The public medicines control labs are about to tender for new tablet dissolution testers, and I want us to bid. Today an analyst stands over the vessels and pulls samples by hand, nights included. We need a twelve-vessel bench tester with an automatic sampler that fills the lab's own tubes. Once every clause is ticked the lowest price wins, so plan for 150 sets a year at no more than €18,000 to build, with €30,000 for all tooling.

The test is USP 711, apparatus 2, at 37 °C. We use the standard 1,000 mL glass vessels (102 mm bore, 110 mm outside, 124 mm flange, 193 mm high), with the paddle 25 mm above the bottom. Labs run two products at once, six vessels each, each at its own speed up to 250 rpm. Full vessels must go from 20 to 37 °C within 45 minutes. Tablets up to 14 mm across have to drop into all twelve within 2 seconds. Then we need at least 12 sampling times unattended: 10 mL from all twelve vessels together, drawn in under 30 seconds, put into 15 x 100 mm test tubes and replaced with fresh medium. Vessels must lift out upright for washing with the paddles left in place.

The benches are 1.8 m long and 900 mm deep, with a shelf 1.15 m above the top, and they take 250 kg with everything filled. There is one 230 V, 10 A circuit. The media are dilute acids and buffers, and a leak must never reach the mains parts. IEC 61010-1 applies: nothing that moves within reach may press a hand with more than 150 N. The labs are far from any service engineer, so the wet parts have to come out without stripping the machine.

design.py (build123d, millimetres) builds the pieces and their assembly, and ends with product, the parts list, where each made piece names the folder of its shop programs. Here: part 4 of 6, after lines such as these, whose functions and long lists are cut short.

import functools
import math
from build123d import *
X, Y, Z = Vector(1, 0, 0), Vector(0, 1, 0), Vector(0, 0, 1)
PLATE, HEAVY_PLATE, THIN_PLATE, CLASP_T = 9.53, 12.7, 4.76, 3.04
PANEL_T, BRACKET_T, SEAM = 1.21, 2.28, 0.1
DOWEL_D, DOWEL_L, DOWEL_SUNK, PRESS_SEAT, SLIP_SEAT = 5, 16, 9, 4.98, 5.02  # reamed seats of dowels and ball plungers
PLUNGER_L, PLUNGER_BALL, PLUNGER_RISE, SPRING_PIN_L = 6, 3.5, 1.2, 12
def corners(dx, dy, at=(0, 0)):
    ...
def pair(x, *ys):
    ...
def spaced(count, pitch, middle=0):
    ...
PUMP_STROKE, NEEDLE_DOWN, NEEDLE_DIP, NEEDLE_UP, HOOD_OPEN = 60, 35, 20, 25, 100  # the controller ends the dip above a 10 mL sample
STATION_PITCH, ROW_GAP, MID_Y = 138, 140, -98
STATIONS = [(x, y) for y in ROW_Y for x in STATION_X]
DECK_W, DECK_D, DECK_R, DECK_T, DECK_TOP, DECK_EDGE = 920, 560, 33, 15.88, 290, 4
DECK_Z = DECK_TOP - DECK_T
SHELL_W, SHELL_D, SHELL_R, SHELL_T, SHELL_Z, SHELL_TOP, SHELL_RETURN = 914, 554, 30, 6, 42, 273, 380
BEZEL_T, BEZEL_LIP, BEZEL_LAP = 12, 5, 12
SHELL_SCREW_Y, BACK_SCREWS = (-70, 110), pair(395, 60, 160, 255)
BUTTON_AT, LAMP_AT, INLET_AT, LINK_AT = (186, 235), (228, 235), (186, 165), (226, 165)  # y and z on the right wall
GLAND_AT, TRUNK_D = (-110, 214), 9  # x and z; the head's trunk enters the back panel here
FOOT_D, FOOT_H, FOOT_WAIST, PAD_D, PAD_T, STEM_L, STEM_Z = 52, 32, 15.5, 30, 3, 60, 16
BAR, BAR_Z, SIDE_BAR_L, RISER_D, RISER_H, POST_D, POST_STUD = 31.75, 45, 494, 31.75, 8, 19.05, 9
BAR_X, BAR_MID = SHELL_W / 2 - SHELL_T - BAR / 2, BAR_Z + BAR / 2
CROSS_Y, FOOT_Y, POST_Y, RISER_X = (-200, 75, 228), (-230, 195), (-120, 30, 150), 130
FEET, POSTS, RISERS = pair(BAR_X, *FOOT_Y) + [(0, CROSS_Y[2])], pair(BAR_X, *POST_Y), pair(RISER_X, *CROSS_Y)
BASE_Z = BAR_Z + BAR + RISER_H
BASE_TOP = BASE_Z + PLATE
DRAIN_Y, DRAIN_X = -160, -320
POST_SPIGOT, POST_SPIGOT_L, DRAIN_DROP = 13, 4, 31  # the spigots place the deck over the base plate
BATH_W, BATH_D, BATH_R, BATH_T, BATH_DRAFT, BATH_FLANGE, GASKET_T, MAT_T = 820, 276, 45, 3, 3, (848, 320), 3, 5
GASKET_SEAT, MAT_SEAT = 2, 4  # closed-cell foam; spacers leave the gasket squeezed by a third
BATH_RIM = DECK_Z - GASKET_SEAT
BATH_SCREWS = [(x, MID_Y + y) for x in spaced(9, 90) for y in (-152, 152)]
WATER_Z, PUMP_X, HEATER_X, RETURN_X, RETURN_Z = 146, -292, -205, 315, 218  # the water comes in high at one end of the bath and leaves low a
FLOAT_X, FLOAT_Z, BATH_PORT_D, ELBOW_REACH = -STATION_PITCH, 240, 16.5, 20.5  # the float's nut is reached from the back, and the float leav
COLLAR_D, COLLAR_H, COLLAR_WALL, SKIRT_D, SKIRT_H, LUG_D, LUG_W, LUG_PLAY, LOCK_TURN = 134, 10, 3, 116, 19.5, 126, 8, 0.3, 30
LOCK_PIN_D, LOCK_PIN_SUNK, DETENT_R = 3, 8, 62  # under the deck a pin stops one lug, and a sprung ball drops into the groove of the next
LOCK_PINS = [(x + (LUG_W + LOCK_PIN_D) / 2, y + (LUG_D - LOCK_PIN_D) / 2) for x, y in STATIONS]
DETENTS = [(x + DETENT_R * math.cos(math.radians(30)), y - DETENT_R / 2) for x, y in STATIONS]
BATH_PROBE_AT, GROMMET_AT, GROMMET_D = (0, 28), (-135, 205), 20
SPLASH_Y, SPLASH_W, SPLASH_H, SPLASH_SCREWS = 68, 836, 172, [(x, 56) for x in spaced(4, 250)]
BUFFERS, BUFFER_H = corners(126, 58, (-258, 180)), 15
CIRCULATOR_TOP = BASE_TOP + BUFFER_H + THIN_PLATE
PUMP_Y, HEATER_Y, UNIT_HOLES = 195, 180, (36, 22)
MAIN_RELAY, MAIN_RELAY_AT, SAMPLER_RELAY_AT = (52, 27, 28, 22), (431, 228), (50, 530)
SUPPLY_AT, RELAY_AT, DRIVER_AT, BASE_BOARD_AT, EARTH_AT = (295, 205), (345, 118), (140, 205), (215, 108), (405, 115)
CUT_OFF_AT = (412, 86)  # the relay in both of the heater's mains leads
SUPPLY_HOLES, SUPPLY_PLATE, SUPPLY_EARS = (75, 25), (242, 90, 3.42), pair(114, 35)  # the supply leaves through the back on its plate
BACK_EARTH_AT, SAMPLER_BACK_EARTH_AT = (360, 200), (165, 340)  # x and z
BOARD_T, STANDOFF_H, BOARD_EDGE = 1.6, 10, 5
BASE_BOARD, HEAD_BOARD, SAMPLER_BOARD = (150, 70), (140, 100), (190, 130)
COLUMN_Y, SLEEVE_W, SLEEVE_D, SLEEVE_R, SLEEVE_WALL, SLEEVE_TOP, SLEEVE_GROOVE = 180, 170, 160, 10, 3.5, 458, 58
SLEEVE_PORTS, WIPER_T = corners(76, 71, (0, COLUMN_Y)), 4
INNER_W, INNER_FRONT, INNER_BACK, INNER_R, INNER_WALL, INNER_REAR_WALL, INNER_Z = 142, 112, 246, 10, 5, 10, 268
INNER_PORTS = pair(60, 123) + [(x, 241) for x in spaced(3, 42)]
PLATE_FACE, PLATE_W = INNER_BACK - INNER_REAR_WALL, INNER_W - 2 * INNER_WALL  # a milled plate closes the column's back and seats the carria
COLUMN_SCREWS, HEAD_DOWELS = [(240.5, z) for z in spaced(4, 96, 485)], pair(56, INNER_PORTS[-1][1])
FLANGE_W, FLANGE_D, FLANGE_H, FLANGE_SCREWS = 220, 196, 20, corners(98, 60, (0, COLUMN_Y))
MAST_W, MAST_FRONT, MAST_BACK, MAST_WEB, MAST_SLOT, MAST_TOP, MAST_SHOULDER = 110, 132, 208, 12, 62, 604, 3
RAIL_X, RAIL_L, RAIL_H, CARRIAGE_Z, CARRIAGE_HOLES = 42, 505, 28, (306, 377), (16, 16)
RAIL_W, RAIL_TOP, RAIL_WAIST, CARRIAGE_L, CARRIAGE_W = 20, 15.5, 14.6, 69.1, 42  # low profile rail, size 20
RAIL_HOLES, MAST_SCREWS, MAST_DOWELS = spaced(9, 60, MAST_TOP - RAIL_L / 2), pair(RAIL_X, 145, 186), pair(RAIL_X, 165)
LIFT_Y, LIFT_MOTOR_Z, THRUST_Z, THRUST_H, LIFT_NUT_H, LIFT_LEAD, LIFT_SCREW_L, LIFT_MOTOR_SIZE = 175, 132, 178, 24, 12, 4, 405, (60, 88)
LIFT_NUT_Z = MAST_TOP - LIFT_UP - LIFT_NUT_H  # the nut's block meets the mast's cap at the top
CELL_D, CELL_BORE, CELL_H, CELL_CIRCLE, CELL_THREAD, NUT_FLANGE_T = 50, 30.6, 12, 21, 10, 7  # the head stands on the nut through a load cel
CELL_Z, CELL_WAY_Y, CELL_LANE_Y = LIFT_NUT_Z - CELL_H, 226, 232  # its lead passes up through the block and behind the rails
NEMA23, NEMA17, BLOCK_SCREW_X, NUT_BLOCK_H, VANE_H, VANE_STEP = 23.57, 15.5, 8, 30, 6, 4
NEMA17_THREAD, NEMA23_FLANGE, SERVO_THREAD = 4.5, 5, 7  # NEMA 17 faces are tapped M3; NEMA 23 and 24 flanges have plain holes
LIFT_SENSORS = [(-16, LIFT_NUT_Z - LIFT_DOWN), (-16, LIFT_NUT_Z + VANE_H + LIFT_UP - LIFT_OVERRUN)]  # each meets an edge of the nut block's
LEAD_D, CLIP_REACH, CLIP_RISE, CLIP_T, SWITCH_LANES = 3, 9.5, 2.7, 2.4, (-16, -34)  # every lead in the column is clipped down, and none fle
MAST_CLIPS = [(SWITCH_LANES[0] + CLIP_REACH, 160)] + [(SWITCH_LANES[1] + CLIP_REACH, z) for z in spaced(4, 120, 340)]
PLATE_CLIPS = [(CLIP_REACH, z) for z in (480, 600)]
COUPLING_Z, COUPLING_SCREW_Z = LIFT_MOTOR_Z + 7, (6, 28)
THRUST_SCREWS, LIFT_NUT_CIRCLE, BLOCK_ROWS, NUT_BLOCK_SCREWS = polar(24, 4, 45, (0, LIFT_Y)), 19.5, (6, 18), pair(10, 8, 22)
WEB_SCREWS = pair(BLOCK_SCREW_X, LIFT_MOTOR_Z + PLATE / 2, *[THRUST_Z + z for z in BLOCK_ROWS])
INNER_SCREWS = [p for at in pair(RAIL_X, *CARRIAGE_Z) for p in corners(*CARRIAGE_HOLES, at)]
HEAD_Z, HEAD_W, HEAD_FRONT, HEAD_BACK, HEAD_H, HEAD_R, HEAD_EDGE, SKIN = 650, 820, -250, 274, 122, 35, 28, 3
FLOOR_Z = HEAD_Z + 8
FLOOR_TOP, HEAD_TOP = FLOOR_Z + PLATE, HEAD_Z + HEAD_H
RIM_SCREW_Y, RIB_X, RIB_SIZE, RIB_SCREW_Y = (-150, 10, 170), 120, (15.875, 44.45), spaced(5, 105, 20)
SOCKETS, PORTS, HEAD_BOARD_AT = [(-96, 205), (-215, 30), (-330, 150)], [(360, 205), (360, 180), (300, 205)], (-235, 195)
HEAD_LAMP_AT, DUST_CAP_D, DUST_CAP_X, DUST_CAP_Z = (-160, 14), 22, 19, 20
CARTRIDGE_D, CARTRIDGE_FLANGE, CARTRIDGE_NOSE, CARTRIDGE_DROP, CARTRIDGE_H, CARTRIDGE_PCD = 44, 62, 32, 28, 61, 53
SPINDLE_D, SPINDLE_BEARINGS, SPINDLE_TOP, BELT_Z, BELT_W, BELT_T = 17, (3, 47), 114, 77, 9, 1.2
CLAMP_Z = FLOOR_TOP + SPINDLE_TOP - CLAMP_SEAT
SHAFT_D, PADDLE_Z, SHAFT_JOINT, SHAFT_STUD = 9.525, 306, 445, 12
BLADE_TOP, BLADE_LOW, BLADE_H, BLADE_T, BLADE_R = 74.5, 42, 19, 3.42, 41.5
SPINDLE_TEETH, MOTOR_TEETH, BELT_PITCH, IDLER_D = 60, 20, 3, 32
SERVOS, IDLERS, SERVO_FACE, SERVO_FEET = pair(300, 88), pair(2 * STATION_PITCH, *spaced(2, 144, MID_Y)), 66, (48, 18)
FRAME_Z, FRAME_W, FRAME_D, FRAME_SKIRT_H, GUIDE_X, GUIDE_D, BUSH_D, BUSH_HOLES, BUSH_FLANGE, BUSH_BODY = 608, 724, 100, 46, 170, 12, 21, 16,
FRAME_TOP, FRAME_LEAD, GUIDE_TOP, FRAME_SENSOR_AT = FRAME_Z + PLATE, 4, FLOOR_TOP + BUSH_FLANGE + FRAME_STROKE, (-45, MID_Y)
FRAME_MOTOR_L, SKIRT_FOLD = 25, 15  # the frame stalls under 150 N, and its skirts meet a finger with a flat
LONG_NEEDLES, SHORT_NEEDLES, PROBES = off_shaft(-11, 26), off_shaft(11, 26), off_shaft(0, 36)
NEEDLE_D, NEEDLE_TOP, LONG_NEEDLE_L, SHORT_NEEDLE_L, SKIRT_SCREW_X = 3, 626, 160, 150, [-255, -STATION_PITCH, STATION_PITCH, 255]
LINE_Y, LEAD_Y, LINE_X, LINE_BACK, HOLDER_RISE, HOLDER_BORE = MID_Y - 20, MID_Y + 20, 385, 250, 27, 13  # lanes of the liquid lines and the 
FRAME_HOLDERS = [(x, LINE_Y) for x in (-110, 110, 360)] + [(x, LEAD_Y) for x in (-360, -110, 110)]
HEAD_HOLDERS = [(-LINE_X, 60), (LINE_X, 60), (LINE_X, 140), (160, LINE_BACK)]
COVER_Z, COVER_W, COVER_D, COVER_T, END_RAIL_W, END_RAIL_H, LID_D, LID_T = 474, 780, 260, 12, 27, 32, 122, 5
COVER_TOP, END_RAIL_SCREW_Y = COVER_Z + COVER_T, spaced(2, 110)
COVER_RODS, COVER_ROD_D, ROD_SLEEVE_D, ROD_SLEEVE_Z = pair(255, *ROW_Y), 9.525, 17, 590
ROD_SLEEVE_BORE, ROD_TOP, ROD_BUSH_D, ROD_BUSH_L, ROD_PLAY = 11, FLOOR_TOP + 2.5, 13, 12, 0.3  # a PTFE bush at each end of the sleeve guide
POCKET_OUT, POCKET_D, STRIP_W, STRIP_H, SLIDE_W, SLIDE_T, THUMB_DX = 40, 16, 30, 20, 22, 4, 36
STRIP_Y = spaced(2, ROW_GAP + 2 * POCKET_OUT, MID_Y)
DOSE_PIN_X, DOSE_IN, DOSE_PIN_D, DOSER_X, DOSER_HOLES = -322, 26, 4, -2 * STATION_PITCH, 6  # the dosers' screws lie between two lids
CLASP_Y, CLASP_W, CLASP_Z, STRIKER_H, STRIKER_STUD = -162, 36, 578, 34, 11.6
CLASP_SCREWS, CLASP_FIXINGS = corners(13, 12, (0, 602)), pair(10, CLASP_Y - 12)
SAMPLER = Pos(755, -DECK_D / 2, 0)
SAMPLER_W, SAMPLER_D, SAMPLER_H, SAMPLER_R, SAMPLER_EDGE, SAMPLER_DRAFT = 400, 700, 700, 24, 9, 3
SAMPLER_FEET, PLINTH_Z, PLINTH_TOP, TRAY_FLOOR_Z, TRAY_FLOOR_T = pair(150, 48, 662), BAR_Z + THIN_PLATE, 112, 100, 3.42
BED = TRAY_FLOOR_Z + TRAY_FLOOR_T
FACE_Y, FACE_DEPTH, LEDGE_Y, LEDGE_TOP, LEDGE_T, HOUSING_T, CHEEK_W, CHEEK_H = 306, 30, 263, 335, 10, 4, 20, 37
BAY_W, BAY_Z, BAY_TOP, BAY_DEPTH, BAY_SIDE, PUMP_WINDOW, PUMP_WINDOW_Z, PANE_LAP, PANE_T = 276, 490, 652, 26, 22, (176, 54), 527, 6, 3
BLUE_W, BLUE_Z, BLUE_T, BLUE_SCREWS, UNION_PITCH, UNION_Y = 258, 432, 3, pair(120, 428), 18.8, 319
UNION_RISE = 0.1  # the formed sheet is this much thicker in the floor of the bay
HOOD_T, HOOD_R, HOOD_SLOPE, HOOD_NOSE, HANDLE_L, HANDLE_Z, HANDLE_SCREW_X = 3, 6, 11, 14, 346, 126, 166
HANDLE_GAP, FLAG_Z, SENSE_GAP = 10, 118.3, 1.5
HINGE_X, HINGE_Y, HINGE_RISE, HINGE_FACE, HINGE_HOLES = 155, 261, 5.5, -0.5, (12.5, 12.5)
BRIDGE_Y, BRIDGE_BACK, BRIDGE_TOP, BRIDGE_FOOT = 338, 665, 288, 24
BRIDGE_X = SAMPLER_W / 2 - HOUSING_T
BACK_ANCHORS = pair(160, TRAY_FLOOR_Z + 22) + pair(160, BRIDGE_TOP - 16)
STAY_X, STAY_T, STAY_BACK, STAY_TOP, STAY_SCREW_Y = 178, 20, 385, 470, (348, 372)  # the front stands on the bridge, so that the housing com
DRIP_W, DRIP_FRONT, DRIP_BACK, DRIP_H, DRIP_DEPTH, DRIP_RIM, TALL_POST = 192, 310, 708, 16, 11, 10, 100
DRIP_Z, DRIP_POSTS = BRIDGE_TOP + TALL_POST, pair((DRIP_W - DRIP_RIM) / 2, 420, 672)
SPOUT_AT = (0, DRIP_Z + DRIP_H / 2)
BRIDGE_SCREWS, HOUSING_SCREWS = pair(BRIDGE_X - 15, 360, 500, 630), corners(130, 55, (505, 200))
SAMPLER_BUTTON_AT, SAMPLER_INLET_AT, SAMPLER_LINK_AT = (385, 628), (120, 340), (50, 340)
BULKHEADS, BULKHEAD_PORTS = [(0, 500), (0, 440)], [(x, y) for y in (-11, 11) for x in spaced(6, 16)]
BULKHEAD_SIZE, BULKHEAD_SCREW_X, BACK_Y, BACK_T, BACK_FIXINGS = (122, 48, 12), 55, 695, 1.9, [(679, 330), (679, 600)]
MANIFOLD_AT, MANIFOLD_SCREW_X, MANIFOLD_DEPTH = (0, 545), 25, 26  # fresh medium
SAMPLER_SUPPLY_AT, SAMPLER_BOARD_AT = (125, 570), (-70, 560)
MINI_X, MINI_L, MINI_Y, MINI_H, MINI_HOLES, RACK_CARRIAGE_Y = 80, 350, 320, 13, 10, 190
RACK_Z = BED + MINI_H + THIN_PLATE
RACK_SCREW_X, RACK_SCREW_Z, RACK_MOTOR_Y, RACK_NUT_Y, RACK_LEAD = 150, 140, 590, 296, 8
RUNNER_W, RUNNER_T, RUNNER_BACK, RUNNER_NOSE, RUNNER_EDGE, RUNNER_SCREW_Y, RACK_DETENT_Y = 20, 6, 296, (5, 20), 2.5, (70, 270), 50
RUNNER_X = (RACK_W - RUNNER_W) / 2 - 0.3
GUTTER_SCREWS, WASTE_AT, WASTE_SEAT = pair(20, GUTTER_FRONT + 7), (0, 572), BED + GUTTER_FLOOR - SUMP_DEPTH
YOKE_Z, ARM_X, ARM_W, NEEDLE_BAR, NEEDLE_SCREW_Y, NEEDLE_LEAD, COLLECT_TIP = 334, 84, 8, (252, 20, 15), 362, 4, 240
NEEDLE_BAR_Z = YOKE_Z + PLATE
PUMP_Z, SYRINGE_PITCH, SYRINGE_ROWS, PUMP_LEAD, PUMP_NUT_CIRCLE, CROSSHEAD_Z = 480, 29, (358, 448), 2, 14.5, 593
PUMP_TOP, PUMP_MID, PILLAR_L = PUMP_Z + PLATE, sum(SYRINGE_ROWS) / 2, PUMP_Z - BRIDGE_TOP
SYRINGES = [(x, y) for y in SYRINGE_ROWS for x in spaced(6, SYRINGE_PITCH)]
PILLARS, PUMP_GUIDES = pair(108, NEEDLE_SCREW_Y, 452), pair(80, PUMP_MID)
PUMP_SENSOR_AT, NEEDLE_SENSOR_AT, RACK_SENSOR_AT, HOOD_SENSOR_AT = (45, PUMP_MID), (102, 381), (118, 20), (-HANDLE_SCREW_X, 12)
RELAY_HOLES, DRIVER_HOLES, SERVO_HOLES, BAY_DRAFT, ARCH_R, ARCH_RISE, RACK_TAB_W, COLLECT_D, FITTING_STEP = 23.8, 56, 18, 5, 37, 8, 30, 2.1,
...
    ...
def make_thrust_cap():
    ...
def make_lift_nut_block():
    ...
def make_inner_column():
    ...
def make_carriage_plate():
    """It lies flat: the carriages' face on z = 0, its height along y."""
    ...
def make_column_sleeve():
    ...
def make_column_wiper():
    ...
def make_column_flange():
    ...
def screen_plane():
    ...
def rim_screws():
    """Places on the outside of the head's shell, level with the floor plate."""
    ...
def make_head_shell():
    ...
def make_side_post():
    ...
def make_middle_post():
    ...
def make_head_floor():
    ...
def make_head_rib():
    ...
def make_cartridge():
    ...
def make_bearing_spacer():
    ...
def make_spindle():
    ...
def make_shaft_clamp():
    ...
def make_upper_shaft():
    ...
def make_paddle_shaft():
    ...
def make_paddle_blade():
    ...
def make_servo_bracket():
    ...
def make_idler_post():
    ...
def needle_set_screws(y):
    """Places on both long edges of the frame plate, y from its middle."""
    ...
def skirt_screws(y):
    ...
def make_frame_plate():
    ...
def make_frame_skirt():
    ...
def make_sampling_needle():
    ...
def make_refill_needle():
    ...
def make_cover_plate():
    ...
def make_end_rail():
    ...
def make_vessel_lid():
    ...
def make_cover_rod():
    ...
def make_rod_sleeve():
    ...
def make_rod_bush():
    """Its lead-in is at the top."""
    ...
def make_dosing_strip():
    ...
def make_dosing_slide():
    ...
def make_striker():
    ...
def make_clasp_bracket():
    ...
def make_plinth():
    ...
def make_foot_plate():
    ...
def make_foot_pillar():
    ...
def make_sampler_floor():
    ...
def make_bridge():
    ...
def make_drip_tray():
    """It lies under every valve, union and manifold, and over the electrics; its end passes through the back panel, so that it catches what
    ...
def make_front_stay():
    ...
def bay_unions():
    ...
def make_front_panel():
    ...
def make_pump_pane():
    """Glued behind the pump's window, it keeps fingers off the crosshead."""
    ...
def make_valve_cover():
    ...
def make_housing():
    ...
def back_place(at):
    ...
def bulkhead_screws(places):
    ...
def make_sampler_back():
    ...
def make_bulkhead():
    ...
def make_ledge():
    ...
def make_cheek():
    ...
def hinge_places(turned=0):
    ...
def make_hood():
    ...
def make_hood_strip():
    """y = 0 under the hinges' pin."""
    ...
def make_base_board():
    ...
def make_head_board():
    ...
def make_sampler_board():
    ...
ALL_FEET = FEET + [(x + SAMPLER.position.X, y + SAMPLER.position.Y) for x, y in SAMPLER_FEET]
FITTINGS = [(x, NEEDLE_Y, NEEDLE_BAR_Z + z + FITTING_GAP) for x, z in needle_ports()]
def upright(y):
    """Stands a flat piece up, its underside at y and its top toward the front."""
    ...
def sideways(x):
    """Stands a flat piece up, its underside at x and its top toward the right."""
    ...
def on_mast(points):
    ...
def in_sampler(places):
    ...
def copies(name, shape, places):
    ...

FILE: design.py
def joint(name, kind, on_body, at, axis, limits=None, **more):
    return {"name": name, "type": kind, "on": on_body, "moves": name, "at": at, "axis": axis, **({"range": limits} if limits else {}), **more}


def sampler_point(x, y, z):
    return SAMPLER.position + Vector(x, y, z)


def cable(d, finish, *route, origin=(0, 0, 0), r=None):
    """A cable along straight runs with rounded corners; a body's name carries the points that follow it."""
    body, points, through = "frame", [], []
    for item in route:
        if isinstance(item, str):
            body = item
        else:
            points.append((body, Vector(origin) + Vector(item)))
    for k, ((here, a), (there, b)) in enumerate(zip(points, points[1:])):
        way, ends = (b - a).normalized(), (k > 0, k < len(points) - 2)
        bend = min(r or 4 * d, (b - a).length / max(1, sum(ends)))
        through.append([here, a + way * bend * ends[0], way])
        if (b - a).length > bend * sum(ends) + 0.1:
            through.append([there, b - way * bend * ends[1], way])
        elif not ends[1]:
            through[-1][0] = there
    return {"d": d, "finish": finish, "through": through}


def sampler_cable(d, finish, *route, r=None):
    return cable(d, finish, *route, origin=SAMPLER.position, r=r)


def from_port(valve, name, low, turned):
    """The start of a line at a valve's port; a line that is turned goes down in front of the valve and back under it, at the height low."""
    (x, z), y = VALVE_PORTS[name], VALVE_FACE - VALVE_NUT_L
    out, aside = (8, 7) if z > -VALVE_SIZE[2] / 2 else (14, 0)
    points = [(x, y, z)] + [(x, y - out, z), (x + aside, y - out, low - PUMP_Z)] * turned
    return [(valve * Pos(p)).position for p in points]


def drop(x, y, high, low):
    """A cable's last run, straight down onto its terminal."""
    return [(x, y, high), (x, y, low)]


def plug_on(plugs, at, floor):
    return lambda name, high: drop(at[0] + plugs[name][0], at[1] + plugs[name][1], high, floor + STANDOFF_H + BOARD_T)

def bundled(k, across, layers, pitch=1.8):
    """The place of the k-th line about the middle of its bundle."""
    side = spaced(across, pitch)[k % across]
    return Vector(side, side, spaced(layers, pitch)[k // across])


if __name__ == "__main__":
    bath = Pos(0, MID_Y, BATH_RIM)
    suction, float_port, back_flow, drain = within([bath], bath_ports())
    drain_z, waste = drain.position.Z - DRAIN_DROP, SAMPLER * Pos(*WASTE_AT, WASTE_SEAT) * Rot(0, 0, -90)
    hose_ends = [
        suction * Pos(0, 0, -16.5), *within([back_flow], on_x(-28, [(0, -ELBOW_REACH)])), *on_x(DRAIN_X - 22, [(DRAIN_Y, drain_z)]), *on_x(-408, [(DRAIN_Y, BAR_MID)]),
        *on_y(PUMP_Y - 57, [(PUMP_X, WATER_Z)]), *on_y(HEATER_Y - 87, [(HEATER_X, WATER_Z)]), *on(WATER_Z + 38, [(PUMP_X, PUMP_Y - 25), (HEATER_X, HEATER_Y + 55)]),
        *within([waste], on_x(-22, [(0, -DRAIN_DROP)])),
    ]
    clips = [upright(y) * Pos(x, z, 0) for y, points in ((MAST_FRONT, MAST_CLIPS), (PLATE_FACE, PLATE_CLIPS)) for x, z in points]
    clips.append(Pos(-RIB_X, CELL_LANE_Y - CLIP_REACH, FLOOR_TOP + RIB_SIZE[1]) * Rot(0, 0, -90))
    load_cell, supply_z = Pos(0, LIFT_Y, CELL_Z), BASE_TOP + SUPPLY_PLATE[2]
    inlets = [inlet_place(SHELL_W / 2, INLET_AT), SAMPLER * back_place(SAMPLER_INLET_AT)]
    links = [inlet_place(SHELL_W / 2, LINK_AT), SAMPLER * back_place(SAMPLER_LINK_AT)]
    standoffs = on(BASE_TOP, board_holes(BASE_BOARD, BASE_BOARD_AT)) + on(FLOOR_TOP, board_holes(HEAD_BOARD, HEAD_BOARD_AT)) + in_sampler(on(BRIDGE_TOP, board_holes(SAMPLER_BOARD, SAMPLER_BOARD_AT)))
    earths = on(BASE_TOP, [EARTH_AT]) + in_sampler(on(BRIDGE_TOP, [SAMPLER_EARTH_AT])) + on_y(SHELL_D / 2, [BACK_EARTH_AT], -Y) + in_sampler(on_y(BACK_Y - BACK_T, [SAMPLER_BACK_EARTH_AT], -Y))
    thrust = [Pos(0, LIFT_Y, THRUST_Z + THRUST_H - z) for z in (20, 10)]
    switches = [
        *on_y(MAST_FRONT + MAST_WEB + 3 - SENSE_GAP, LIFT_SENSORS),
        *on(FRAME_TOP + 30 + SENSE_GAP, [FRAME_SENSOR_AT], -Z),
        *in_sampler(on(CROSSHEAD_Z + HEAVY_PLATE + PUMP_STROKE + SENSE_GAP, [PUMP_SENSOR_AT], -Z)),
    ]
    limits = on(BED + MINI_H - SENSE_GAP, [RACK_SENSOR_AT]) + on(FLAG_Z - SENSE_GAP, [HOOD_SENSOR_AT]) + on(NEEDLE_BAR_Z + TALL_POST + NEEDLE_UP + SENSE_GAP, [NEEDLE_SENSOR_AT], -Z)
    switch_nuts = [
        *in_sampler([p for z, t, points in ((BED, TRAY_FLOOR_T, [RACK_SENSOR_AT, HOOD_SENSOR_AT]), (PUMP_TOP, PLATE, [NEEDLE_SENSOR_AT])) for p in on(z, points) + on(z - t, points, -Z)]),
        *on_y(MAST_FRONT, LIFT_SENSORS, -Y), *on(FLOOR_Z, [FRAME_SENSOR_AT], -Z), *in_sampler(on(PUMP_TOP + PILLAR_L, [PUMP_SENSOR_AT], -Z)),
    ]
    collars = in_sampler([Pos(x, y, YOKE_Z + BUSH_BODY + NEEDLE_UP) * Rot(0, 0, -90) for x, y in PILLARS[::2]])
    screen = Pos(0, 0, HEAD_Z) * Location(screen_plane().offset(-SKIN))
    spindles, clamps, servos = on(FLOOR_TOP, STATIONS), on(CLAMP_Z, STATIONS), on(FLOOR_TOP + SERVO_FACE, SERVOS)
    spindle_bearings = within(spindles, [Pos(0, 0, z) for z in SPINDLE_BEARINGS])
    bushes = on(FLOOR_TOP, pair(GUIDE_X, MID_Y)) + in_sampler([Pos(x, y, YOKE_Z) * Rot(180, 0, 0) for x, y in PILLARS[::2]] + on(CROSSHEAD_Z + HEAVY_PLATE, PUMP_GUIDES))
    end_rails = [Pos(0, MID_Y, COVER_Z) * Rot(0, 0, turn) * Pos(COVER_W / 2, 0, 0) for turn in (180, 0)]
    bulkheads = in_sampler([back_place(at) for at in BULKHEADS])
    manifold = SAMPLER * back_place(MANIFOLD_AT) * Pos(0, 0, -BACK_T)
    clinched = [
        *on(BED + BRACKET_T, BRIDGE_SCREWS), *on(BRIDGE_TOP - BRACKET_T, [SAMPLER_EARTH_AT], -Z), *within(on_sides(BRIDGE_X, HOUSING_SCREWS), on(-BRACKET_T, CENTRE, -Z)),
        *within(on_sides(BRIDGE_X, BACK_FIXINGS), on(-BACK_T, CENTRE, -Z)), *on(TRAY_FLOOR_Z, RACK_MOTOR_SCREWS, -Z),
        *on_y(BACK_Y - BACK_T - TRAY_FLOOR_T, BACK_ANCHORS[:2], -Y), *on_y(BACK_Y - BACK_T - BRACKET_T, BACK_ANCHORS[2:], -Y),
    ]
    small_clinched = within(standoffs[8:], on(-BRACKET_T, CENTRE, -Z)) + within(inlet_screws(inlets[1:]) + link_screws(links[1:]) + bulkhead_screws(bulkheads), on(-BACK_T, CENTRE, -Z))
    handle_washer = SAMPLER * on_y(HOOD_T, [(HANDLE_SCREW_X, HANDLE_Z)])[0]
    valves = [Pos(x, y, PUMP_Z) * Rot(0, 0, 180 * (y > PUMP_MID)) for x, y in SYRINGES]
    rack_motor, rack_nut = [SAMPLER * Pos(RACK_SCREW_X, y, RACK_SCREW_Z) * Rot(90, 0, 180) for y in (RACK_MOTOR_Y, RACK_NUT_Y)]
    needle_motor, needle_nut = [SAMPLER * Pos(0, NEEDLE_SCREW_Y, z) for z in (BRIDGE_TOP - BRACKET_T, YOKE_Z)]
    holders = on(FRAME_TOP, FRAME_HOLDERS) + [Pos(x, y, FLOOR_Z) * Rot(180, 0, 90 * (y < LINE_BACK)) for x, y in HEAD_HOLDERS]
    needle_tops = [SAMPLER * Pos(x, y, z - FITTING_STUD) for x, y, z in FITTINGS]

    assembly = Compound(children=[
        # Tester: frame
        Pos(0, 0, BASE_Z) * make_base_plate(),  # Base plate-1
        Pos(-BAR_X, 0, BAR_MID) * make_left_bar(),  # Left bar-1
        Pos(BAR_X, 0, BAR_MID) * make_right_bar(),  # Right bar-1
        *copies("Cross bar", make_cross_bar(), on(BAR_MID, [(0, y) for y in CROSS_Y])),  # Cross bar
        *copies("Riser", make_riser(), on(BAR_Z + BAR, POSTS + RISERS)),  # Riser
        *copies("Cross screw", make_cap_screw(8, 40), on_sides(BAR_X + BAR / 2 - 8.5, [(y, BAR_MID) for y in CROSS_Y])),  # Cross screw
        *copies("Riser screw", make_cap_screw(8, 40), on(BAR_Z + 8.5, RISERS, -Z)),  # Riser screw
        *copies("Post screw", make_cap_screw(8, 50), on(BAR_Z + 8.5, POSTS, -Z)),  # Post screw
        *copies("Foot", make_foot(), on(PAD_T - 1, ALL_FEET)),  # Foot
        *copies("Foot pad", make_ring(0, PAD_D, PAD_T, -PAD_T), on(PAD_T, ALL_FEET)),  # Foot pad
        *copies("Foot stem", make_ring(0, 12, STEM_L, -STEM_L), on(STEM_Z + STEM_L, ALL_FEET)),  # Foot stem
        *copies("Foot nut", make_nut(12, 18, 10.8), on(BAR_Z - 10.8, ALL_FEET)),  # Foot nut
        *copies("Deck post", make_deck_post(), on(BASE_TOP, POSTS)),  # Deck post
        # Tester: shell and its panel
        Location() * make_base_shell(),  # Base shell-1
        upright(BEZEL_T + SHELL_T - SHELL_D / 2) * make_window_bezel(),  # Window bezel-1
        *copies("Shell screw", make_button_screw(4, 16), on_sides(SHELL_W / 2, [(y, BAR_MID) for y in SHELL_SCREW_Y])),  # Shell screw
        upright(SHELL_D / 2 + PANEL_T) * make_back_panel(),  # Back panel-1
        *copies("Back insert", make_ring(4, 5, 6, -6), on_y(SHELL_D / 2, BACK_SCREWS)),  # Back insert
        *copies("Back screw", make_button_screw(4, 8), on_y(SHELL_D / 2 + PANEL_T, BACK_SCREWS)),  # Back screw
        on_y(SHELL_D / 2 + PANEL_T, [GLAND_AT])[0] * make_cable_gland(),  # Cable gland-1
        on_y(SHELL_D / 2, [GLAND_AT], -Y)[0] * make_nut(16, 22, 5),  # Gland nut-1
        *copies("Power button", make_panel_button(22, 30), on_x(SHELL_W / 2, [BUTTON_AT]) + in_sampler(on_x(SAMPLER_W / 2, [SAMPLER_BUTTON_AT]))),  # Power button
        *copies("Button nut", make_nut(22, 26, 3), on_x(SHELL_W / 2 - SHELL_T, [BUTTON_AT], -X) + in_sampler(on_x(BRIDGE_X, [SAMPLER_BUTTON_AT], -X))),  # Button nut
        on_x(SHELL_W / 2, [LAMP_AT])[0] * make_panel_button(12, 22),  # Heating lamp-1
        on_x(SHELL_W / 2 - SHELL_T, [LAMP_AT], -X)[0] * make_nut(12, 15, 2.5),  # Lamp nut-1
        *copies("Mains inlet", make_mains_inlet(), inlets),  # Mains inlet
        *copies("Inlet screw", make_button_screw(3, 10), within(inlet_screws(inlets), [Pos(0, 0, 3)])),  # Inlet screw
        *copies("Link socket", make_link_socket(), links),  # Link socket
        *copies("Link screw", make_button_screw(3, 8), within(link_screws(links), [Pos(0, 0, 2)])),  # Link screw
        *copies("Link plug", make_plug(), links),  # Link plug
        on_x(-SHELL_W / 2, [(DRAIN_Y, BAR_MID)], -X)[0] * make_drain_valve(),  # Drain valve-1
        # Tester: deck, bath and vessels
        Pos(0, 0, DECK_Z) * make_deck(),  # Deck-1
        bath * make_bath(),  # Bath-1
        bath * make_bath_gasket(),  # Bath gasket-1
        Pos(0, MID_Y, BASE_TOP) * make_bath_mat(),  # Bath mat-1
        *copies("Bath spacer", make_ring(4.3, 6, BATH_T + GASKET_SEAT), on(DECK_Z, BATH_SCREWS, -Z)),  # Bath spacer
        *copies("Bath washer", make_ring(4.3, 12, 1), on(BATH_RIM - BATH_T, BATH_SCREWS, -Z)),  # Bath washer
        *copies("Bath screw", make_cap_screw(4, 12), on(BATH_RIM - BATH_T - 1, BATH_SCREWS, -Z)),  # Bath screw
        suction * make_wall_fitting(),  # Bath fitting-1
        *copies("Drain fitting", make_drain_fitting(), [drain, waste]),  # Drain fitting
        back_flow * make_wall_elbow(),  # Return elbow-1
        float_port * make_float_switch(),  # Float switch-1
        *copies("Bath nut", make_nut(16, 22, 5), within([suction, float_port, drain], on(-BATH_T - 0.02, CENTRE, -Z)) + [back_flow] + in_sampler(on(TRAY_FLOOR_Z, [WASTE_AT], -Z))),  # Bath nut
        *copies("Drain elbow", make_drain_elbow(), [drain, waste]),  # Drain elbow
        *copies("Hose clip", make_hose_clip(), hose_ends),  # Hose clip
        Pos(*BATH_PROBE_AT, DECK_TOP) * make_probe(150),  # Bath probe-1
        Pos(*GROMMET_AT, DECK_TOP) * make_grommet(),  # Grommet-1
        *copies("Lock pin", make_spring_pin(LOCK_PIN_D), on(DECK_Z + LOCK_PIN_SUNK, LOCK_PINS)),  # Lock pin
        *copies("Ball plunger", make_ball_plunger(), on(DECK_Z, DETENTS, -Z) + in_sampler(on(RACK_Z + RUNNER_T, pair(RUNNER_X, RACK_DETENT_Y)))),  # Ball plunger
        *copies("Vessel collar", make_vessel_collar(), on(DECK_TOP, STATIONS)),  # Vessel collar
        *copies("Vessel", make_vessel(), on(DECK_TOP + COLLAR_WALL, STATIONS)),  # Vessel
        # Tester: behind the bath
        Pos(0, 0, BASE_TOP) * make_splash_wall(),  # Splash wall-1
        *copies("Splash screw", make_button_screw(4, 8), on(BASE_TOP + PANEL_T, SPLASH_SCREWS)),  # Splash screw
        *copies("Buffer", make_buffer(), on(BASE_TOP, BUFFERS)),  # Buffer
        Pos(0, 0, BASE_TOP + BUFFER_H) * make_circulator_plate(),  # Circulator plate-1
        *copies("Buffer screw", make_button_screw(4, 10), on(CIRCULATOR_TOP, BUFFERS)),  # Buffer screw
        Pos(PUMP_X, PUMP_Y, CIRCULATOR_TOP) * make_water_unit(60, 90, -25),  # Water pump-1
        Pos(HEATER_X, HEATER_Y, CIRCULATOR_TOP) * make_water_unit(54, 150, 55),  # Heater-1
        *copies("Circulator screw", make_cap_screw(4, 8), on(CIRCULATOR_TOP + 3, CIRCULATOR_SCREWS)),  # Circulator screw
        Pos(*SUPPLY_AT, BASE_TOP) * make_supply_plate(),  # Supply plate-1
        *copies("Supply plate screw", make_cap_screw(4, 12), on(supply_z, SUPPLY_PLATE_SCREWS)),  # Supply plate screw
        Pos(*SUPPLY_AT, supply_z) * make_supply(215, 115, SUPPLY_HOLES, 4),  # Tester supply-1
        *copies("Tester supply screw", make_flat_screw(4, 8), on(BASE_TOP, corners(*SUPPLY_HOLES, SUPPLY_AT), -Z)),  # Tester supply screw
        Pos(*RELAY_AT, BASE_TOP) * Rot(0, 0, 90) * make_flanged_unit(60, 45, 23, RELAY_HOLES),  # Heater relay-1
        Pos(*CUT_OFF_AT, BASE_TOP) * Rot(0, 0, 90) * make_flanged_unit(*MAIN_RELAY),  # Mains relay-1
        Pos(*DRIVER_AT, BASE_TOP) * make_flanged_unit(122, 60, 34, DRIVER_HOLES),  # Lift driver-1
        *copies("Main relay", make_flanged_unit(*MAIN_RELAY), on(BASE_TOP, [MAIN_RELAY_AT]) + in_sampler(on(BRIDGE_TOP, [SAMPLER_RELAY_AT]))),  # Main relay
        *copies("Unit screw", make_button_screw(4, 10), on(BASE_TOP + 3, RELAY_SCREWS + DRIVER_SCREWS + MAIN_RELAY_SCREWS + CUT_OFF_SCREWS) + in_sampler(on(BRIDGE_TOP + 3, SAMPLER_RELAY_SCREWS))),  # Unit screw
        *copies("Earth washer", make_ring(4.3, 8, 0.5), earths),  # Earth washer
        *copies("Earth tag", make_ring(4.3, 9, 0.8), within(earths, [Pos(0, 0, 0.5)])),  # Earth tag
        *copies("Earth screw", make_cap_screw(4, 8), within(earths[:2], [Pos(0, 0, 1.3)])),  # Earth screw
        *copies("Earth stud", make_button_screw(4, 8), on_y(SHELL_D / 2 + PANEL_T, [BACK_EARTH_AT]) + in_sampler([back_place(SAMPLER_BACK_EARTH_AT)])),  # Earth stud
        *copies("Earth nut", make_nut(4, 7, 3.2), within(earths[2:], [Pos(0, 0, 1.3)])),  # Earth nut
        Pos(*BASE_BOARD_AT, BASE_TOP + STANDOFF_H) * make_base_board(),  # Base board-1
        *copies("Standoff", make_standoff(STANDOFF_H), standoffs),  # Standoff
        *copies("Board screw", make_cap_screw(3, 6), within(standoffs, on(STANDOFF_H + BOARD_T, CENTRE))),  # Board screw
        # Tester: column
        Pos(0, 0, BASE_TOP) * make_mast(),  # Mast-1
        *copies("Mast screw", make_cap_screw(6, 25), on(BASE_Z, MAST_SCREWS, -Z)),  # Mast screw
        *copies("Dowel", make_ring(0, DOWEL_D, DOWEL_L), on(BASE_TOP + DOWEL_SUNK - DOWEL_L, MAST_DOWELS) + on(FLOOR_Z - DOWEL_SUNK, HEAD_DOWELS)),  # Dowel
        Pos(0, 0, MAST_TOP) * make_mast_cap(),  # Mast cap-1
        *copies("Mast cap screw", make_flat_screw(5, 16), on(MAST_TOP + THIN_PLATE, MAST_SCREWS)),  # Mast cap screw
        *copies("Lift rail", make_rail(RAIL_L, RAIL_W, RAIL_TOP, RAIL_WAIST, spaced(9, 60), 5), on_mast(pair(RAIL_X, RAIL_HOLES[4]))),  # Lift rail
        *copies("Lift carriage", make_carriage(CARRIAGE_L, CARRIAGE_W, RAIL_H, 6, RAIL_W, RAIL_TOP, RAIL_WAIST, CARRIAGE_HOLES, 5, 7), on_mast(pair(RAIL_X, *CARRIAGE_Z))),  # Lift carriage
        *copies("Rail screw", make_cap_screw(5, 16), on_y(MAST_BACK + RAIL_TOP - 8.5, pair(RAIL_X, *RAIL_HOLES))),  # Rail screw
        Pos(0, 0, LIFT_MOTOR_Z) * make_lift_motor_plate(),  # Lift motor plate-1
        Pos(0, LIFT_Y, LIFT_MOTOR_Z) * make_motor(*LIFT_MOTOR_SIZE, NEMA23, 5, 38.1, 8, 30),  # Lift motor-1
        Pos(0, LIFT_Y, LIFT_MOTOR_Z) * Rot(0, 0, 90) * make_motor_shaft(8, 29.9, 21, 15),  # Lift motor shaft-1
        *copies("Lift motor screw", make_cap_screw(5, 12), on(LIFT_MOTOR_Z - NEMA23_FLANGE, corners(NEMA23, NEMA23, (0, LIFT_Y)), -Z)),  # Lift motor screw
        Pos(0, LIFT_Y, COUPLING_Z) * Rot(0, 0, 90) * make_coupling(),  # Coupling-1
        *copies("Coupling screw", make_set_screw(4, 8), [p for flat, z in zip((3.5, 5.5), COUPLING_SCREW_Z) for p in on_y(LIFT_Y + flat + 8, [(0, COUPLING_Z + z)])]),  # Coupling screw
        Pos(0, 0, THRUST_Z) * make_thrust_block(),  # Thrust block-1
        *copies("Thrust outer ring", make_ring(25.6, 32, 10), thrust),  # Thrust outer ring
        *copies("Thrust inner ring", make_ring(12, 25.5, 10), thrust),  # Thrust inner ring
        Pos(0, 0, THRUST_Z + THRUST_H) * make_thrust_cap(),  # Thrust cap-1
        *copies("Thrust screw", make_flat_screw(4, 12), on(THRUST_Z + THRUST_H + THIN_PLATE, THRUST_SCREWS)),  # Thrust screw
        Pos(0, LIFT_Y, THRUST_Z + THRUST_H) * Rot(0, 0, 90) * make_lift_screw(),  # Lift screw-1
        load_cell * Rot(0, 0, 45) * make_screw_nut(20, 30, 30, 48, NUT_FLANGE_T, LIFT_NUT_CIRCLE, 5),  # Lift nut-1
        load_cell * make_load_cell(),  # Load cell-1
        *copies("Cell screw", make_cap_screw(4, 16), within([load_cell], on(CELL_H + LIFT_NUT_H - 4.5, CELL_TOP_HOLES))),  # Cell screw
        Pos(0, LIFT_Y, THRUST_Z - 4) * make_nut(12, 19, 8),  # Lock nut-1
        *copies("Web screw", make_cap_screw(5, 20), on_y(MAST_FRONT, WEB_SCREWS, -Y)),  # Web screw
        *copies("Home switch", make_sensor(20), switches),  # Home switch
        *copies("Cable clip", make_cable_clip(), clips),  # Cable clip
        *copies("Clip screw", make_button_screw(4, 8), within(clips, [Pos(0, 0, CLIP_T)])),  # Clip screw
        Pos(0, 0, LIFT_NUT_Z) * make_lift_nut_block(),  # Lift nut block-1
        *copies("Lift nut screw", make_button_screw(5, 16), within([load_cell], on(-NUT_FLANGE_T, CELL_LOW_HOLES, -Z))),  # Lift nut screw
        Pos(0, 0, INNER_Z) * make_inner_column(),  # Inner column-1
        Location(Plane((0, PLATE_FACE, INNER_Z), -X, Y)) * make_carriage_plate(),  # Carriage plate-1
        *copies("Column screw", make_flat_screw(4, 16), on_sides(INNER_W / 2, COLUMN_SCREWS)),  # Column screw
        *copies("Carriage screw", make_cap_screw(5, 10), on_y(INNER_BACK - 5.5, INNER_SCREWS)),  # Carriage screw
        *copies("Nut block screw", make_cap_screw(5, 16), on_y(INNER_BACK - 5.5, NUT_BLOCK_FIXINGS)),  # Nut block screw
        Pos(0, 0, BASE_TOP) * make_column_sleeve(),  # Column sleeve-1
        *copies("Sleeve screw", make_cap_screw(6, 25), on(BASE_Z, SLEEVE_PORTS, -Z)),  # Sleeve screw
        Pos(0, 0, SLEEVE_TOP) * make_column_wiper(),  # Column wiper-1
        *copies("Wiper washer", make_ring(6.4, 12, 1.6), on(SLEEVE_TOP + WIPER_T, SLEEVE_PORTS)),  # Wiper washer
        *copies("Wiper screw", make_button_screw(6, 16), on(SLEEVE_TOP + WIPER_T + 1.6, SLEEVE_PORTS)),  # Wiper screw
        Pos(0, 0, DECK_TOP) * make_column_flange(),  # Column flange-1
        *copies("Flange screw", make_cap_screw(4, 25), on(DECK_Z, FLANGE_SCREWS, -Z)),  # Flange screw
        # Tester: head
        Pos(0, 0, FLOOR_Z) * make_head_floor(),  # Head floor-1
        *copies("Head screw", make_cap_screw(6, 25), on(FLOOR_TOP, INNER_PORTS)),  # Head screw
        *copies("Head rib", make_head_rib(), on(FLOOR_TOP, pair(RIB_X, 0))),  # Head rib
        *copies("Rib screw", make_flat_screw(6, 20), on(FLOOR_Z, pair(RIB_X, *RIB_SCREW_Y), -Z)),  # Rib screw
        Pos(0, 0, HEAD_Z) * make_head_shell(),  # Head shell-1
        *copies("Rim screw", make_button_screw(3, 12), within([Pos(0, 0, HEAD_Z)], rim_screws())),  # Rim screw
        screen * make_screen(),  # Screen-1
        *copies("Side post", make_side_post(), on(HEAD_TOP, pair(GUIDE_X, MID_Y))),  # Side post
        Pos(0, MID_Y, HEAD_TOP) * make_middle_post(),  # Middle post-1
        Pos(*HEAD_BOARD_AT, FLOOR_TOP + STANDOFF_H) * make_head_board(),  # Head board-1
        on(FLOOR_Z, SOCKETS[:1], -Z)[0] * make_head_socket(),  # Trunk socket-1
        on(FLOOR_Z, SOCKETS[:1], -Z)[0] * make_plug(),  # Trunk plug-1
        *copies("Head socket", make_head_socket(), on(FLOOR_Z, SOCKETS[1:], -Z)),  # Head socket
        *copies("Head plug", make_plug(), on(FLOOR_Z, SOCKETS[1:], -Z)),  # Head plug

        *copies("Head lamp", make_head_lamp(), on(FLOOR_Z, [HEAD_LAMP_AT], -Z)),  # Head lamp
        *copies("Data port", make_data_port(), on(FLOOR_TOP, PORTS)),  # Data port
        *copies("Port screw", make_flat_screw(3, 16), on(FLOOR_Z, PORT_SCREWS, -Z)),  # Port screw
        # Tester: spindles
        *copies("Cartridge", make_cartridge(), spindles),  # Cartridge
        *copies("Cartridge screw", make_cap_screw(4, 12), on(FLOOR_TOP + 5, CARTRIDGE_SCREWS)),  # Cartridge screw
        *copies("Spindle outer ring", make_ring(22.9, 35, 10), spindle_bearings),  # Spindle outer ring
        *copies("Spindle inner ring", make_ring(SPINDLE_D, 22.8, 10), spindle_bearings),  # Spindle inner ring
        *copies("Bearing spacer", make_bearing_spacer(), within(spindles, [Pos(0, 0, SPINDLE_BEARINGS[0] + 10)])),  # Bearing spacer
        *copies("Circlip", make_circlip(), within(spindles, [Pos(0, 0, SPINDLE_BEARINGS[1] + 10)])),  # Circlip
        *copies("Lip seal", make_ring(SPINDLE_D, 26, 6), within(spindles, [Pos(0, 0, -CARTRIDGE_DROP)])),  # Lip seal
        *copies("Spindle", make_spindle(), spindles),  # Spindle
        *copies("Spindle pulley", make_pulley(SPINDLE_TEETH, SPINDLE_D, 33, 5), on(FLOOR_TOP + BELT_Z, STATIONS)),  # Spindle pulley
        *copies("Pulley screw", make_set_screw(5, 8), within(spindles, on_x(SPINDLE_D / 2 + 7.5, [(0, SPINDLE_FLATS[0])]))),  # Pulley screw
        *copies("Shaft clamp", make_shaft_clamp(), clamps),  # Shaft clamp
        *copies("Clamp seat screw", make_set_screw(4, 8), within(clamps, on_x(SPINDLE_D / 2 + 7.5, [(0, CLAMP_SCREW_Z[0])]))),  # Clamp seat screw
        *copies("Clamp shaft screw", make_set_screw(4, 10), within(clamps, on_x(SHAFT_D / 2 + 10, [(0, CLAMP_SCREW_Z[1])]))),  # Clamp shaft screw
        *copies("Upper shaft", make_upper_shaft(), on(SHAFT_JOINT, STATIONS)),  # Upper shaft
        *copies("Paddle shaft", make_paddle_shaft(), on(PADDLE_Z, STATIONS)),  # Paddle shaft
        *copies("Paddle blade", make_paddle_blade(), within(on(PADDLE_Z, STATIONS), [upright(BLADE_T / 2)])),  # Paddle blade
        *copies("Servo bracket", make_servo_bracket(), on(FLOOR_TOP, SERVOS)),  # Servo bracket
        *copies("Bracket screw", make_cap_screw(5, 10), on(FLOOR_TOP + BRACKET_T, SERVO_SCREWS)),  # Bracket screw
        *copies("Servo", make_motor(57, 64, SERVO_HOLES, 4, 25, 8, 30, SERVO_THREAD), servos),  # Servo
        *copies("Servo shaft", make_motor_shaft(8, 29.9, 25, 15), servos),  # Servo shaft
        *copies("Servo screw", make_button_screw(4, 8), within(servos, on(BRACKET_T, corners(SERVO_HOLES, SERVO_HOLES)))),  # Servo screw
        *copies("Servo pulley", make_pulley(MOTOR_TEETH, 8, 16, 3), within(on(FLOOR_TOP + BELT_Z, SERVOS), [Rot(180, 0, 0)])),  # Servo pulley
        *copies("Servo pulley screw", make_set_screw(3, 4), within(on(FLOOR_TOP + BELT_Z, SERVOS), on_x(7.5, [(0, 10.1)]))),  # Servo pulley screw
        *copies("Idler post", make_idler_post(), on(FLOOR_TOP, IDLERS)),  # Idler post
        *copies("Idler inner ring", make_ring(12, 18.4, 10), on(FLOOR_TOP + BELT_Z - 5, IDLERS)),  # Idler inner ring
        *copies("Idler outer ring", make_ring(18.5, IDLER_D, 10), on(FLOOR_TOP + BELT_Z - 5, IDLERS)),  # Idler outer ring
        *copies("Idler washer", make_ring(5.3, 15, 1.2), on(FLOOR_TOP + BELT_Z + 5, IDLERS)),  # Idler washer
        *copies("Idler screw", make_button_screw(5, 10), on(FLOOR_TOP + BELT_Z + 6.2, IDLERS)),  # Idler screw
        *copies("Belt", make_belt(), [Pos(0, 0, FLOOR_TOP + BELT_Z) * Rot(0, turn, 0) for turn in (180, 0)]),  # Belt
        # Tester: sampling frame
        Pos(0, MID_Y, FRAME_Z) * make_frame_plate(),  # Frame plate-1
        *copies("Frame skirt", make_frame_skirt(), [Pos(0, MID_Y, FRAME_Z) * Rot(0, 0, turn) * upright(-FRAME_D / 2) for turn in (0, 180)]),  # Frame skirt
        *copies("Skirt screw", make_button_screw(3, 8), within([Pos(0, MID_Y, FRAME_Z)], skirt_screws(FRAME_D / 2 + PANEL_T))),  # Skirt screw
        *copies("Guide shaft", make_guide_shaft(GUIDE_TOP - FRAME_TOP), on(FRAME_TOP, pair(GUIDE_X, MID_Y))),  # Guide shaft
        *copies("Stop washer", make_ring(6.4, 14, 1.2), on(GUIDE_TOP, pair(GUIDE_X, MID_Y))),  # Stop washer
        *copies("Stop screw", make_button_screw(6, 12), on(GUIDE_TOP + 1.2, pair(GUIDE_X, MID_Y))),  # Stop screw
        *copies("Guide screw", make_flat_screw(6, 20), on(FRAME_Z, pair(GUIDE_X, MID_Y), -Z)),  # Guide screw
        *copies("Ball bush", make_ball_bush(), bushes),  # Ball bush
        *copies("Bush screw", make_cap_screw(4, 14), within(bushes, on(BUSH_FLANGE, bush_screws(CENTRE)))),  # Bush screw
        on(FLOOR_TOP, [(0, MID_Y)], -Z)[0] * make_motor(42.3, FRAME_MOTOR_L, NEMA17, 3, 22, 14, FRAME_MOTOR_L, NEMA17_THREAD),  # Frame motor-1
        on(FLOOR_TOP, [(0, MID_Y)], -Z)[0] * make_ring(8.1, 14, FRAME_MOTOR_L, 1 - FRAME_MOTOR_L),  # Frame rotor-1
        Pos(0, MID_Y, FRAME_TOP) * make_frame_screw(),  # Frame screw-1
        *copies("Frame motor screw", make_cap_screw(3, 10), on(FLOOR_Z + 3.5, corners(NEMA17, NEMA17, (0, MID_Y)), -Z)),  # Frame motor screw
        Pos(*FRAME_SENSOR_AT, FRAME_TOP) * make_standoff(30),  # Home flag-1
        *copies("Sampling needle", make_sampling_needle(), on(NEEDLE_TOP, LONG_NEEDLES)),  # Sampling needle
        *copies("Refill needle", make_refill_needle(), on(NEEDLE_TOP, SHORT_NEEDLES)),  # Refill needle
        *copies("Needle screw", make_set_screw(3, 4), within([Pos(0, MID_Y, FRAME_Z)], needle_set_screws(abs(LONG_NEEDLES[0][1] - MID_Y) + NEEDLE_D / 2 + 4))),  # Needle screw
        *copies("Needle coupler", make_needle_coupler(), on(NEEDLE_TOP, LONG_NEEDLES + SHORT_NEEDLES)),  # Needle coupler
        *copies("Tip filter", make_tip_filter(), on(NEEDLE_TOP - LONG_NEEDLE_L, LONG_NEEDLES)),  # Tip filter
        *copies("Vessel probe", make_probe(155), on(FRAME_TOP, PROBES)),  # Vessel probe
        *copies("Line holder", make_line_holder(), holders),  # Line holder
        # Tester: cover and dosing
        Pos(0, MID_Y, COVER_Z) * make_cover_plate(),  # Cover plate-1
        *copies("End rail", make_end_rail(), end_rails),  # End rail
        *copies("End rail screw", make_cap_screw(4, 16), within(end_rails, on_x(6, [(y, COVER_T / 2) for y in END_RAIL_SCREW_Y]))),  # End rail screw
        *copies("Vessel lid", make_vessel_lid(), [Pos(x, y, COVER_Z - LID_T) * Rot(0, 0, 180 * (y > MID_Y)) for x, y in STATIONS]),  # Vessel lid
        *copies("Cover rod", make_cover_rod(), on(COVER_TOP, COVER_RODS)),  # Cover rod
        *copies("Rod washer", make_ring(6.4, 18, 1.6), on(ROD_TOP, COVER_RODS)),  # Rod washer
        *copies("Rod screw", make_button_screw(6, 16), on(ROD_TOP + 1.6, COVER_RODS)),  # Rod screw
        *copies("Rod sleeve", make_rod_sleeve(), on(ROD_SLEEVE_Z, COVER_RODS)),  # Rod sleeve
        *copies("Rod bush", make_rod_bush(), on(ROD_SLEEVE_Z, COVER_RODS) + on(ROD_TOP, COVER_RODS, -Z)),  # Rod bush
        *copies("Cover screw", make_flat_screw(5, 25), on(COVER_Z, COVER_RODS, -Z)),  # Cover screw
        *copies("Dosing strip", make_dosing_strip(), on(COVER_TOP, [(0, y) for y in STRIP_Y])),  # Dosing strip
        *copies("Dosing slide", make_dosing_slide(), [Pos(0, STRIP_Y[0], COVER_TOP), Pos(0, STRIP_Y[1], COVER_TOP + SLIDE_T) * Rot(180, 0, 0)]),  # Dosing slide
        *copies("Strip screw", make_thumb_screw(30), on(COVER_TOP + STRIP_H, THUMB_SCREWS)),  # Strip screw
        *copies("Slide pin", make_spring_pin(DOSE_PIN_D), on(COVER_TOP + SPRING_PIN_L + 0.5, [(DOSE_PIN_X, y) for y in DOSER_Y])),  # Slide pin
        *copies("Doser", make_doser_case(), on(COVER_TOP, [(DOSER_X, y) for y in DOSER_Y])),  # Doser
        *copies("Doser rod", make_doser_rod(), on(COVER_TOP, [(DOSER_X, y) for y in DOSER_Y])),  # Doser rod
        *copies("Doser screw", make_flat_screw(3, 16), on(COVER_Z, DOSER_SCREWS, -Z)),  # Doser screw
        Pos(0, CLASP_Y, COVER_TOP) * make_striker(),  # Striker-1
        Pos(0, 0, FLOOR_Z) * make_clasp_bracket(),  # Clasp bracket-1
        *copies("Clasp bracket screw", make_button_screw(4, 10), on(FLOOR_Z - CLASP_T, CLASP_FIXINGS, -Z)),  # Clasp bracket screw
        Pos(0, CLASP_Y, CLASP_Z) * make_clasp(),  # Clasp-1
        *copies("Clasp screw", make_button_screw(3, 16), on_y(CLASP_Y - 6, CLASP_SCREWS, -Y)),  # Clasp screw
        # Sampler: body
        SAMPLER * Pos(0, 0, TRAY_FLOOR_Z) * make_sampler_floor(),  # Sampler floor-1
        *copies("Foot pillar", make_foot_pillar(), in_sampler(on(PLINTH_Z + SKIN, SAMPLER_FEET))),  # Foot pillar
        *copies("Pillar screw", make_button_screw(6, 16), in_sampler(on(BED, SAMPLER_FEET))),  # Pillar screw
        SAMPLER * Pos(0, 0, PLINTH_Z) * make_plinth(),  # Plinth-1
        *copies("Foot plate", make_foot_plate(), in_sampler(on(BAR_Z, SAMPLER_FEET))),  # Foot plate
        SAMPLER * make_bridge(),  # Bridge-1
        *copies("Clinch nut", make_clinch_nut(4), in_sampler(clinched)),  # Clinch nut
        *copies("Small clinch nut", make_clinch_nut(3), small_clinched),  # Small clinch nut
        SAMPLER * Pos(*FLOOR_WAY, BED) * make_sheet_grommet(TRAY_FLOOR_T),  # Floor grommet-1
        *copies("Bridge grommet", make_sheet_grommet(BRACKET_T), in_sampler(on(BRIDGE_TOP, BRIDGE_WAYS))),  # Bridge grommet
        *copies("Bridge screw", make_cap_screw(4, 8), in_sampler(on(TRAY_FLOOR_Z, BRIDGE_SCREWS, -Z))),  # Bridge screw
        SAMPLER * make_housing(),  # Housing-1
        *copies("Housing screw", make_button_screw(4, 10), in_sampler(on_sides(SAMPLER_W / 2, HOUSING_SCREWS + BACK_FIXINGS))),  # Housing screw
        SAMPLER * make_front_panel(),  # Front panel-1
        SAMPLER * upright(FACE_Y + BAY_DEPTH + SKIN + PANE_T) * make_pump_pane(),  # Pump pane-1
        *copies("Front stay", make_front_stay(), in_sampler([sideways(x - STAY_T / 2) for x in (-STAY_X, STAY_X)])),  # Front stay
        *copies("Stay screw", make_cap_screw(4, 16), in_sampler(on(BRIDGE_TOP - BRACKET_T, pair(STAY_X, *STAY_SCREW_Y), -Z))),  # Stay screw
        SAMPLER * upright(FACE_Y) * make_valve_cover(),  # Valve cover-1
        *copies("Valve cover screw", make_button_screw(3, 6), in_sampler(on_y(FACE_Y - BLUE_T, BLUE_SCREWS, -Y))),  # Valve cover screw
        *copies("Valve cover insert", make_ring(3, 4, SKIN, -SKIN), in_sampler(on_y(FACE_Y, BLUE_SCREWS, -Y))),  # Valve cover insert
        *copies("Bay union", make_union(8, 13), in_sampler(within(bay_unions(), on(UNION_RISE, CENTRE)))),  # Bay union
        *copies("Union nut", make_nut(6, 10, 3), in_sampler(within(bay_unions(), on(-SKIN, CENTRE, -Z)))),  # Union nut
        SAMPLER * Pos(0, 0, LEDGE_TOP - LEDGE_T) * make_ledge(),  # Ledge-1
        *copies("Cheek", make_cheek(), in_sampler([sideways(x) * Pos(LEDGE_Y, LEDGE_TOP, 0) for x in (-SAMPLER_W / 2, SAMPLER_W / 2 - CHEEK_W)])),  # Cheek
        SAMPLER * make_sampler_back(),  # Sampler back-1
        *copies("Anchor screw", make_button_screw(4, 10), in_sampler(on_y(BACK_Y, BACK_ANCHORS))),  # Anchor screw
        *copies("Bulkhead", make_bulkhead(), bulkheads),  # Bulkhead
        *copies("Bulkhead screw", make_button_screw(3, 16), within(bulkhead_screws(bulkheads), [Pos(0, 0, BULKHEAD_SIZE[2])])),  # Bulkhead screw
        manifold * make_manifold(),  # Medium manifold-1
        *copies("Manifold screw", make_button_screw(3, 8), within([manifold], on(BACK_T, pair(MANIFOLD_SCREW_X, 0)))),  # Manifold screw
        *copies("Sample union", make_union(12, 14), within(bulkheads[:1], on(BULKHEAD_SIZE[2], BULKHEAD_PORTS))),  # Sample union
        *copies("Refill union", make_union(12, 14), within(bulkheads[1:], on(BULKHEAD_SIZE[2], BULKHEAD_PORTS))),  # Refill union
        SAMPLER * Pos(*SAMPLER_SUPPLY_AT, BRIDGE_TOP) * Rot(0, 0, 90) * make_supply(159, 97, (58.5, 38.5), 3),  # Sampler supply-1
        *copies("Sampler supply screw", make_button_screw(3, 6), in_sampler(on(BRIDGE_TOP - BRACKET_T, SAMPLER_SUPPLY_SCREWS, -Z))),  # Sampler supply screw
        *copies("Limit switch", make_sensor(30), in_sampler(limits)),  # Limit switch
        *copies("Switch nut", make_nut(8, 13, 4), switch_nuts),  # Switch nut
        SAMPLER * Pos(*SAMPLER_BOARD_AT, BRIDGE_TOP + STANDOFF_H) * make_sampler_board(),  # Sampler board-1
        *copies("Tray post", make_standoff(TALL_POST), in_sampler(on(BRIDGE_TOP, DRIP_POSTS))),  # Tray post
        SAMPLER * Pos(0, 0, DRIP_Z) * make_drip_tray(),  # Drip tray-1
        *copies("Drip tray screw", make_button_screw(3, 20), in_sampler(on(DRIP_Z + DRIP_H, DRIP_POSTS))),  # Drip tray screw
        in_sampler(on_y(DRIP_BACK, [SPOUT_AT]))[0] * make_spout(),  # Spout-1
        # Sampler: hood
        SAMPLER * make_hood(),  # Hood-1
        SAMPLER * hinge_places(HOOD_SLOPE)[0] * Pos(HINGE_X, 0, -HINGE_RISE - HOOD_T - THIN_PLATE) * make_hood_strip(),  # Hood strip-1
        *copies("Hood sleeve", make_ring(4.3, 6, HOOD_T), in_sampler(within(hinge_places(HOOD_SLOPE), on(-HINGE_RISE, pair(HINGE_HOLES[0], -HINGE_HOLES[1]), -Z)))),  # Hood sleeve
